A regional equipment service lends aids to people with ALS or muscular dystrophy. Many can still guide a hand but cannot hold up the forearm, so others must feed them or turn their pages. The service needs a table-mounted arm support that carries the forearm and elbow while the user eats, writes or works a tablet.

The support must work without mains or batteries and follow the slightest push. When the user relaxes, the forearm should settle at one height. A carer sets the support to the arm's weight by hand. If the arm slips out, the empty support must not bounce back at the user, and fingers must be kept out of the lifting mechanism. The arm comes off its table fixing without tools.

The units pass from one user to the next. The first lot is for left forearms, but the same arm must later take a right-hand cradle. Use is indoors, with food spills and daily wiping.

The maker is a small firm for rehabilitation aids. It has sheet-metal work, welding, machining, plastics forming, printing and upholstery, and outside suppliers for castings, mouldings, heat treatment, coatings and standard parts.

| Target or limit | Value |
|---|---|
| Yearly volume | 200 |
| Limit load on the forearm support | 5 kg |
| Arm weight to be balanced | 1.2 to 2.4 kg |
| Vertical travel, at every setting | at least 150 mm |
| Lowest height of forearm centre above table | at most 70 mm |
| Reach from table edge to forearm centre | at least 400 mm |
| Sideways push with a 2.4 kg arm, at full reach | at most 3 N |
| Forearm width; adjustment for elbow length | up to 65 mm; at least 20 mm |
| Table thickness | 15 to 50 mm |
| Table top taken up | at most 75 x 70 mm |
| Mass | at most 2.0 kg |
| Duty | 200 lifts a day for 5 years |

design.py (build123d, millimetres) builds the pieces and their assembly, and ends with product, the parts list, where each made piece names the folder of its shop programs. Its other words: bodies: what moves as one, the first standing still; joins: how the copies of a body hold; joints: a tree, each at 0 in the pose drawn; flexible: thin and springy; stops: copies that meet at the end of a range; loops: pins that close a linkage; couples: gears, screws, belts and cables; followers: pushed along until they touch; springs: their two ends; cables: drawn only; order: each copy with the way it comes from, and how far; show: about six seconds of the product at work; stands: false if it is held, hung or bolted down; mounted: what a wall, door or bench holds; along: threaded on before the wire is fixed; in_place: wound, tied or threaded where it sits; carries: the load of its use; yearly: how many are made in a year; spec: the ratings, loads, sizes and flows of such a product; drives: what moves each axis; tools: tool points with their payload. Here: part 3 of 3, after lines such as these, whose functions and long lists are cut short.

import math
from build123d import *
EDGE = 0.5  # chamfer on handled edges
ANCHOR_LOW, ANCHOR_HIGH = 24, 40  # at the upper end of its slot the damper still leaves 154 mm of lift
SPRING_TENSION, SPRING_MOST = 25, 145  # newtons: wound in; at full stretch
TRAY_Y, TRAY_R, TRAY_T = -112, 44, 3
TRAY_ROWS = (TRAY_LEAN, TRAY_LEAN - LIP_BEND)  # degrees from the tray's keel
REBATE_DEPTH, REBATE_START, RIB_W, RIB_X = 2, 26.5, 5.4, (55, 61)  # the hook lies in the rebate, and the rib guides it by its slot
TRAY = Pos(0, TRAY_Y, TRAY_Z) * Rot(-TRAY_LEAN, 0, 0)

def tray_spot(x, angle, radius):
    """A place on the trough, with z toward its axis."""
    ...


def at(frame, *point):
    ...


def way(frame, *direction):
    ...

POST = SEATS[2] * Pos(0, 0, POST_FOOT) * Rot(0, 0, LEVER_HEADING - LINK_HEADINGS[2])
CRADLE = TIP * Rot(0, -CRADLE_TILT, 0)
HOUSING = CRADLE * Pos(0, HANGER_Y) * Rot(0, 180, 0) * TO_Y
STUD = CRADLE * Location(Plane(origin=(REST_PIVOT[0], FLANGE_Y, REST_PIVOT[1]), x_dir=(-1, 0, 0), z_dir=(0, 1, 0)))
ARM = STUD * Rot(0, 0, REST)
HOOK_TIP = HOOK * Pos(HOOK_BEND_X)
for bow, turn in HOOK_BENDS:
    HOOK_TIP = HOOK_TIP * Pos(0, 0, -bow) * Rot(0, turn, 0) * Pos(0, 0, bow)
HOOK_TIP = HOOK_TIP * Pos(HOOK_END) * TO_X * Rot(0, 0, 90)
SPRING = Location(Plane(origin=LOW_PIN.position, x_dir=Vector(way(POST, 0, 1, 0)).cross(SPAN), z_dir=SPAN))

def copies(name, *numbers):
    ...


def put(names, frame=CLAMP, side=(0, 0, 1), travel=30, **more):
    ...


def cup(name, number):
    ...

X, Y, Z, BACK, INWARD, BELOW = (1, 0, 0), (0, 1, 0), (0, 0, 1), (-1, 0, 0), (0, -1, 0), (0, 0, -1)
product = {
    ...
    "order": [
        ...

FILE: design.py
        {"group": "body", "steps": [
            {"put": ["@link 1"]}, put("Base shank-1", side=BELOW), put("Link screw-1"), put("Shank collar-1", side=BELOW, travel=40),
            put("Link pin-1", side=BELOW, travel=35), put("Seat washer-1"), put("Link washer-1"), put("@link 2"), put("Link screw-2"),
            put("Link pin-2", side=BELOW, travel=35), put("Seat washer-2"), put("Link washer-2"), put("@link 3"), put("Link screw-3"),
            put("Seat washer-3"), put("Link washer-3"), put("Spindle-1", travel=35), put("Seat washer-4", side=BELOW), put("Spindle circlip-1", side=BELOW),
            put("@post", travel=50), put("Lock screw-1", POST, Y), put("Lock screw-2", POST, INWARD),
            put("Thrust washer-1", side=BELOW), put("Tension knob-1", side=BELOW), put("Knob screw-1", POST, X),
            put("@lever", travel=35), put("Pivot pin-1", POST, Y), put("Pivot washer-1", POST, Y), put("Pivot screw-1", POST, Y), put("Pivot washer-2", POST, INWARD), put("Pivot screw-2", POST, INWARD),
            put("@spring", SPRING, BACK, 35), put(["Tail pin-1", "Lug pin-1"], POST, Y), put(copies("Anchor nut", 1, 2), POST, INWARD)]},
        put("@body", travel=40),
        {"group": "housing", "steps": [
            {"put": ["Cradle housing-1"]}, *[put(cup("Cradle", n), HOUSING, BELOW) for n in (1, 2)], put("Hanger-1", HOUSING, BELOW, 10), put(copies("Housing screw", 1, 2, 3), HOUSING),
            put("Cradle pin-1", HOUSING), put("Cradle washer-1", HOUSING, BELOW), put("Pin washer-1", HOUSING, BELOW), put("Pivot screw-3", HOUSING, BELOW)]},
        {"group": "arm", "steps": [{"put": ["Elbow arm-1"]}, put("Elbow bush-1", ARM, BELOW), put("Stop pin-1", ARM)]},
        {"group": "hook", "steps": [
            {"put": ["Elbow hook-1"]}, {"put": ["Hook grip-1"], "along": "Elbow hook-1"}, {"put": ["Grip band-1"], "along": "Hook grip-1"}, put("Grip cap-1", HOOK_TIP)]},
        {"group": "cradle", "steps": [
            {"put": ["Tray bracket-1"]}, put(copies("Clinch nut", 1, 2, 3), CRADLE), put(copies("Bracket dowel", 1, 2), CRADLE, BELOW),
            put("Elbow stud-1", STUD), put("Bracket screw-4", STUD, BELOW), put("Elbow spring-1", STUD), put("@arm", STUD), put("Elbow washer-1", STUD), put("Bracket screw-5", STUD),
            {"put": ["@hook"], "path": [way(ARM, 0, 0, -REBATE_DEPTH - EDGE), way(ARM, 60, 0, 0)]}, put("Elbow bolt-1", ARM, BELOW, 20), put("Elbow nut-1", ARM),
            put("Tray-1", CRADLE, X, 100),
            *[put(copies("Tray screw", first, first + 2, first + 4), CRADLE * TRAY * tray_spot(0, a, 0), travel=15) for first, a in enumerate(TRAY_ROWS, 1)],
            put("Tray liner-1", CRADLE * TRAY, travel=45),
            put("@housing", CRADLE, BELOW, 80), put(copies("Bracket screw", 1, 2, 3), CRADLE, BELOW)]},
        put("@cradle", CRADLE, INWARD, 25), put("Cap nut-1", CRADLE, Y),
    ],
    "show": [
        {"move": {"base": 85, "link 2": -45, "link 3": -25, "post": -15, "lift": -12, "cradle": -25, "elbow rest": 10}, "seconds": 1.8},
        {"move": {"base": 100, "link 2": -30, "link 3": -10, "post": -35, "lift": 0, "cradle": -35, "elbow rest": 24}, "seconds": 1.2},
        {"move": {"base": 12, "link 2": -25, "link 3": 10, "post": -20, "lift": 32, "cradle": 0, "elbow rest": -15}, "seconds": 1.8},
        {"move": {"base": 0, "link 2": 0, "link 3": 0, "post": 0, "lift": 0, "cradle": 0, "elbow rest": 0}, "seconds": 1.2},
    ],
    "drives": [],
    "tools": [{"on": "Tray-1", "at": at(CRADLE * TRAY, 0, 0, TRAY_T - TRAY_R), "payload_kg": 5}],
    "carries": [{"on": ["Tray-1"], "newtons": 49}],
    "spec": {"grams": 1700, "work": [{"drive": "tension", "by": "finger", "out": "anchor", "travel": ANCHOR_HIGH - ANCHOR_LOW, "newtons": SPRING_MOST}]},
    "stands": False,
    "mounted": ["Clamp body-1"],
}
